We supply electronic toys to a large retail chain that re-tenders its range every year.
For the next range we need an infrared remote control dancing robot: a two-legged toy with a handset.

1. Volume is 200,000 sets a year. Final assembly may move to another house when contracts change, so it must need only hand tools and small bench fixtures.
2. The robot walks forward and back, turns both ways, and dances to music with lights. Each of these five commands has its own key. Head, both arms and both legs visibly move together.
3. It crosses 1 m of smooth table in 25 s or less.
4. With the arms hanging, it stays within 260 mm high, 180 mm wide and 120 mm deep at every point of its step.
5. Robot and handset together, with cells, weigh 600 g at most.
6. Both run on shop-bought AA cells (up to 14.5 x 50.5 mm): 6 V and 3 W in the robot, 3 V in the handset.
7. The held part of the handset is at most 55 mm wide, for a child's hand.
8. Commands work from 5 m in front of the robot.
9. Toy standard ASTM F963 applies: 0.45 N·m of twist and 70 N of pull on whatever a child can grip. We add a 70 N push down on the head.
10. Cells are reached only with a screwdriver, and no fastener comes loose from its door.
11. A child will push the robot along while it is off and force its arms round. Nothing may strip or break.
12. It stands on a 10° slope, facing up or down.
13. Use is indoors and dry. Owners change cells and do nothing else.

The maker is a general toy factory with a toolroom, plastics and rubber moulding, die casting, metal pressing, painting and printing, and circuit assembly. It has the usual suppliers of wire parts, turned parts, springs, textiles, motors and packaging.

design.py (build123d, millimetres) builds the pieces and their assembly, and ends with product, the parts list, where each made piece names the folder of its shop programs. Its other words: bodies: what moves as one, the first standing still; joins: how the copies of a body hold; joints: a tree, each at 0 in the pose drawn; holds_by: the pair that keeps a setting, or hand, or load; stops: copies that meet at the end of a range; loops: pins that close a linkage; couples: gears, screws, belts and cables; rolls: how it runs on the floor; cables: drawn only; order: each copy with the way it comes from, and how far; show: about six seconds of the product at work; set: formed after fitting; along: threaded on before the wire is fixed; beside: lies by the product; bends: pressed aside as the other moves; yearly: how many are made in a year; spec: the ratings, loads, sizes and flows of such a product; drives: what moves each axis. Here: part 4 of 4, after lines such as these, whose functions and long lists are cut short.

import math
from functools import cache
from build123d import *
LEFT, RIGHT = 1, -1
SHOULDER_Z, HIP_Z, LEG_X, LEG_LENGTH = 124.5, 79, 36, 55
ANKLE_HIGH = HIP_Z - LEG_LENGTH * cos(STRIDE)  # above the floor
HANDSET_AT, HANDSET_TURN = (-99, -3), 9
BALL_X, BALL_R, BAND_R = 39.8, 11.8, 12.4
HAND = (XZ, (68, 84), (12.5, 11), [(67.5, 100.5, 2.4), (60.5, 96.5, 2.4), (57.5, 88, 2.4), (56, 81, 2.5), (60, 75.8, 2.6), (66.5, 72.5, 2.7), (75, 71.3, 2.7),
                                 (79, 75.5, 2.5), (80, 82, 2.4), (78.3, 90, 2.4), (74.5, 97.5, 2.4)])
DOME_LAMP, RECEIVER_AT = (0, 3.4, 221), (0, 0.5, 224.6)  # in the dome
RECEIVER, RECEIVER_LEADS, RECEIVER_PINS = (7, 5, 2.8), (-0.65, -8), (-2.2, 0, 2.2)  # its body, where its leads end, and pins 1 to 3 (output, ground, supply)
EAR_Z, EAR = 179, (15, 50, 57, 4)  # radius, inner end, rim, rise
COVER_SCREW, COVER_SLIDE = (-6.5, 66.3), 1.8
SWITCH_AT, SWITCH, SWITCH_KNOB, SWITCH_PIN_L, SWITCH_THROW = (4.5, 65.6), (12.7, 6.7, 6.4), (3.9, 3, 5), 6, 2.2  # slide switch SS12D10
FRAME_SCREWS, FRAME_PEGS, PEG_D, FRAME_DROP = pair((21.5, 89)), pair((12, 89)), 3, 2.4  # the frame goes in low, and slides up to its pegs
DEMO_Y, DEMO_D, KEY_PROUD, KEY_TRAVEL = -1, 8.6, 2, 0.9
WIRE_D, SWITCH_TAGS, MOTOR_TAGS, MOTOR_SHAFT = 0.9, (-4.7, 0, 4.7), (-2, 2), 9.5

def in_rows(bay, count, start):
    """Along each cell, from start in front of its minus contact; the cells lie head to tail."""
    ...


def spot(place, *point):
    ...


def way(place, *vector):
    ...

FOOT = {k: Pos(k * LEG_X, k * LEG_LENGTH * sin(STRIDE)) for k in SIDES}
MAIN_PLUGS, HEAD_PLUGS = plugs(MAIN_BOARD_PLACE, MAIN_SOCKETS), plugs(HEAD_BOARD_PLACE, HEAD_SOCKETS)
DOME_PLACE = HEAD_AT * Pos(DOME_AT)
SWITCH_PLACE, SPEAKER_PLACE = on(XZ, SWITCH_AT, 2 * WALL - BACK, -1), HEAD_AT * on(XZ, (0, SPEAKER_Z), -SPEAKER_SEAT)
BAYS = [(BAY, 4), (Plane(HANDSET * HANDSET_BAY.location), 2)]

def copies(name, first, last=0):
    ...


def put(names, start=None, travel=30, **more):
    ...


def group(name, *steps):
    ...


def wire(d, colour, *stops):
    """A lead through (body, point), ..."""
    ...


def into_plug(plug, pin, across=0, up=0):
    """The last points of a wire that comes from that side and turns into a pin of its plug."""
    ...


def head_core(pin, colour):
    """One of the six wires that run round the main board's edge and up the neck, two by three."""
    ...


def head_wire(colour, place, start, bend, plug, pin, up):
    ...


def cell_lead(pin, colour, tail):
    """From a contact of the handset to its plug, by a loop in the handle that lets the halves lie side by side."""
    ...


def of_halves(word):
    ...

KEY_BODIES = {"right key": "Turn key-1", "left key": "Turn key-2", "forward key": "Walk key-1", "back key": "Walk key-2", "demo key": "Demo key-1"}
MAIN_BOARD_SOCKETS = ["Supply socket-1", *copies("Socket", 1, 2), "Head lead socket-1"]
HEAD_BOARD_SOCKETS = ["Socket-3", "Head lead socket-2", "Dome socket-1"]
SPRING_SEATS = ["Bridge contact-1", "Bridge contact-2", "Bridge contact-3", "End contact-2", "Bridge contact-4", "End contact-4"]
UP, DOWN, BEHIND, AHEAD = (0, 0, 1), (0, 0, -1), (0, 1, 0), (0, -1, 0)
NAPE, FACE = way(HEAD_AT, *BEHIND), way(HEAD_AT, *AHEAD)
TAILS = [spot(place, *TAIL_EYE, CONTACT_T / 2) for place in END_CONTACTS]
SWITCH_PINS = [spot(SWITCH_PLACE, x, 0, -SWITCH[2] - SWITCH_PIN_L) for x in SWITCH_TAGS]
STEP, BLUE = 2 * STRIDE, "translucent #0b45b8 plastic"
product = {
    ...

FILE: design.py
    "stops": [*of_halves("stops"), *({"joint": "switch", "at": end, "between": ["Power switch slider-1", "Power switch-1"]} for end in (0, SWITCH_THROW)),
              # A key's stroke ends when its pill meets the board, under the mat's post
              *({"joint": name, "at": at, "between": [key, stop]} for name, key in KEY_BODIES.items() for at, stop in ((0, "Handset top-1"), (KEY_TRAVEL, "Key mat-1")))],
    "loops": of_halves("loops"),
    "couples": of_halves("couples"),
    "bends": [["Key mat-1", key] for key in KEY_BODIES.values()],
    "drives": of_halves("drives"),
    "rolls": {"along": [0, -1, 0], "wheels": of_halves("wheels")},
    "beside": ["Handset bottom-1"],
    # 6 V, 1.1 A: four AA cells, through the power switch to socket J1 (JST XH, unlike the motors' PH) of the main board, then a MOSFET against reversed cells and a resettable fuse. The switch cuts everything.
    #   It feeds the DRV8847, which works from 2.7 V: right motor on J2, left motor on J3, a pair down each leg, 0.25 A running and limited to 0.5 A each.
    #   It also feeds the four lamps, 16 mA each, through a high-side switch.
    # 3.3 V, 0.3 A: low-dropout regulator on the main board, for controller, infrared receiver, voice chip (170 s of music and speech) and the speaker's output stage.
    #   The six-core head lead (J4) carries both speaker lines, 3.3 V, the receiver's signal, ground and the lamps' supply. It comes finished: its plug passes neck and rocker.
    #   A five-core lead goes on from J3 of the head board to the receiver and the lamp in the dome.
    # 3 V, 0.1 A in pulses: two AA cells in the handset, through a plug and a resettable fuse, for encoder, emitter and power lamp.
    # All four plugs of the main board go in from the front before the chest, which carries no wire, is put on.
    # Leads that cross a joint have 10 mm of slack, those that cross the head's seam 60 mm, and soldered ends are tacked with hot-melt; none of this is drawn
    "cables": [
        *of_halves("cables"),
        wire(WIRE_D, "red", *(("torso", p) for p in (TAILS[0], [-22, 14, 74.5], [-13, 12.5, 72], [-7, 11.5, 67.5], [-1.3, 14.5, 65.8], SWITCH_PINS[2]))),
        wire(WIRE_D, "red", *(("torso", p) for p in (SWITCH_PINS[1], [4.5, 12, 66], [2.5, -2, 68], [1, -17, 71.5], [1, -25, 73], *into_plug(MAIN_PLUGS["J1"], 1, up=-1)))),
        wire(WIRE_D, "black", *(("torso", p) for p in (TAILS[1], [-24.2, 14, 121.5], [-23.6, 14, 117], [-22, 14, 113], [-7, 13.8, 100], [-4, 13.8, 76], [-3, 9, 70], [-2, -2, 69], [-1, -17, 71.5], [-1, -25, 73], *into_plug(MAIN_PLUGS["J1"], 2, up=-1)))),
        *map(head_core, range(1, 7), ("white", "yellow", "red", "green", "black", "blue")),
        *(head_wire(colour, SPEAKER_PLACE, (u, -9.5, 3.2), (u, -9.5, 14), "J2", pin, -0.1) for pin, colour, u in ((1, "white", -3), (2, "yellow", 3))),
        *(head_wire(colour, DOME_PLACE * Pos(RECEIVER_AT), (x, *RECEIVER_LEADS), (x, RECEIVER_LEADS[0] - 1, -17), "J3", pin, 1)
          for pin, colour, x in zip((2, 3, 1), ("green", "black", "red"), RECEIVER_PINS)),
        *(head_wire(colour, DOME_PLACE * Pos(DOME_LAMP), (x, 0, 0), (x + 1, 0, -12), "J3", pin, 1) for pin, colour, x in ((4, "black", -1), (5, "blue", 1))),
        *map(cell_lead, (1, 2), ("red", "black"), TAILS[2:])],
    "order": [
        *of_halves("order"),
        group("head board", put("Head board-1"), put(copies("Eye lamp", 1, 2), FACE, 10), put(HEAD_BOARD_SOCKETS, NAPE, 10)),
        group("dome", put("Dome-1"), put(["Dome lamp-1", "Infrared receiver-1"], DOWN, 15)),
        group("crown", put("Crown-1"), put("@dome", DOWN, 25)),
        group("head rear", put("Head rear-1"), put("Speaker-1", FACE, 60)),
        group("head", put("Head front-1"), put("Visor-1", FACE, 25), put(copies("Visor screw", 1, 2), NAPE, 40), put("@head board", NAPE, 40), put(copies("Head board screw", 1, 2), NAPE, 35),
              put([*copies("Ear", 1, 2), "@crown", "Neck tube-1"], NAPE, 45), put("@head rear", NAPE, 55), put(copies("Head screw", 1, 4), NAPE, 65),
              put("Collar-1", DOWN, 30), put("Rocker-1", DOWN, 10), put(copies("Rocker screw", 1, 2), DOWN, 12)),
        group("legs", put("Hip frame-1"), *of_halves("on hips")),
        group("main board", put("Main board-1"), put(["Belly lamp-1", *MAIN_BOARD_SOCKETS], AHEAD, 10)),
        group("chest", put("Torso front-1"), put("Belly lens-1", AHEAD, 20)),
        *(group(f"spring contact {n}", put(seat), put(f"Cell spring-{n}", way(place, 0, 0, 1), 5))
          for n, (seat, place) in enumerate(zip(SPRING_SEATS, (place for bay, count in BAYS for place in in_rows(bay, count, 0))), 1)),
        # The rear half lies on its back, and takes head, legs and arms one after the other, each into its own seats
        put("Torso rear-1"), put(["End contact-1", *(f"@spring contact {n}" for n in range(1, 5))], BEHIND, 25), put("Cover insert-1", AHEAD, 40),
        put(["Power switch-1", "Power switch slider-1"], AHEAD, 40), put("@head", AHEAD, 80), put("@legs", path=[[0, 0, -FRAME_DROP], [0, -80, 0]]), put(copies("Frame screw", 1, 2), AHEAD, 40),
        *of_halves("on shoulders"), put("@main board", AHEAD, 40), put(copies("Main board screw", 1, 2), AHEAD, 35), put("@chest", AHEAD, 50), put(copies("Torso screw", 1, 4), BEHIND, 65),
        # A cover's screw cuts through the washer under it, which then stays on its waist
        put([*copies("Cell", 1, 4), "Retaining washer-1"], BEHIND, 20), put("Cell cover-1", path=[[0, 0, -COVER_SLIDE], [0, 15, 0]]), put("Cover screw-1", BEHIND, 10),
        group("key board", put("Key board-1"), put("Power lamp-1", UP, 10), put(["Infrared emitter-1", "Cell socket-1"], DOWN, 10)),
        group("key mat", put("Key mat-1"), put(copies("Contact pill", 1, 5), DOWN, 5)),
        group("handset bottom", put("Handset bottom-1"), put(["End contact-3", "@spring contact 5", "@spring contact 6"], DOWN, 25), put("Cover insert-2", UP, 20)),
        group("handset", put("Handset top-1"), put(list(KEY_BODIES.values()), DOWN, 20), put(["Right grip-1", "Left grip-1", *copies("Side cap", 1, 2)], DOWN, 30), put("@key mat", DOWN, 25),
              put("@key board", DOWN, 25), put(copies("Key board screw", 1, 2), DOWN, 25), put("@handset bottom", DOWN, 20), put(copies("Handset screw", 1, 3), DOWN, 30),
              put([*copies("Cell", 5, 6), "Retaining washer-2"], DOWN, 20), put("Handset cover-1", path=[spot(Rot(0, 0, HANDSET_TURN), 0, 1.5, 0), [0, 0, -10]]), put("Cover screw-2", DOWN, 10)),
        put("@handset", UP, 40)],
    "show": [
        {"move": {"demo key": KEY_TRAVEL}, "seconds": 0.3}, {"move": {"demo key": 0}, "light": True, "seconds": 0.3},
        *({"move": {"right hip": STEP * (n % 2), "roll": 15 * n}, "seconds": 0.7} for n in range(1, 7)),
        {"move": {"right hip": STEP, "roll": 45}, "seconds": 0.7}, {"move": {"right hip": 0, "roll": 0}, "seconds": 0.7}],
    "spec": {"grams": 450 + 90,
             "size": [None, None, 230], "volts": 6, "watts": 3, "use": "toy",
             # The twist and pull of the toy standard ASTM F963
             "loads": [{"joint": "neck", "newton_metres": 0.45}, {"joint": "left hip", "newton_metres": 0.45}, {"joint": "left ankle", "newton_metres": 0.45},
                       {"on": "Head front-1", "newtons": 70, "way": list(UP), "at": [0, 0, EAR_Z]}, {"on": "Crown-1", "newtons": 70, "way": list(DOWN)},
                       {"on": "Left arm front-1", "newtons": 70, "way": [1, 0, 0], "at": [BALL_X, 0, SHOULDER_Z]},
                       {"on": "Left arm front-1", "newtons": 70, "way": [1, 0, 0], "at": [HAND[1][0], 0, HAND[1][1]]},
                       {"on": "Left shoe outer-1", "newtons": 70, "way": [1, 0, 0], "at": spot(FOOT[LEFT], 0, 0, ANKLE_HIGH)}]},
}
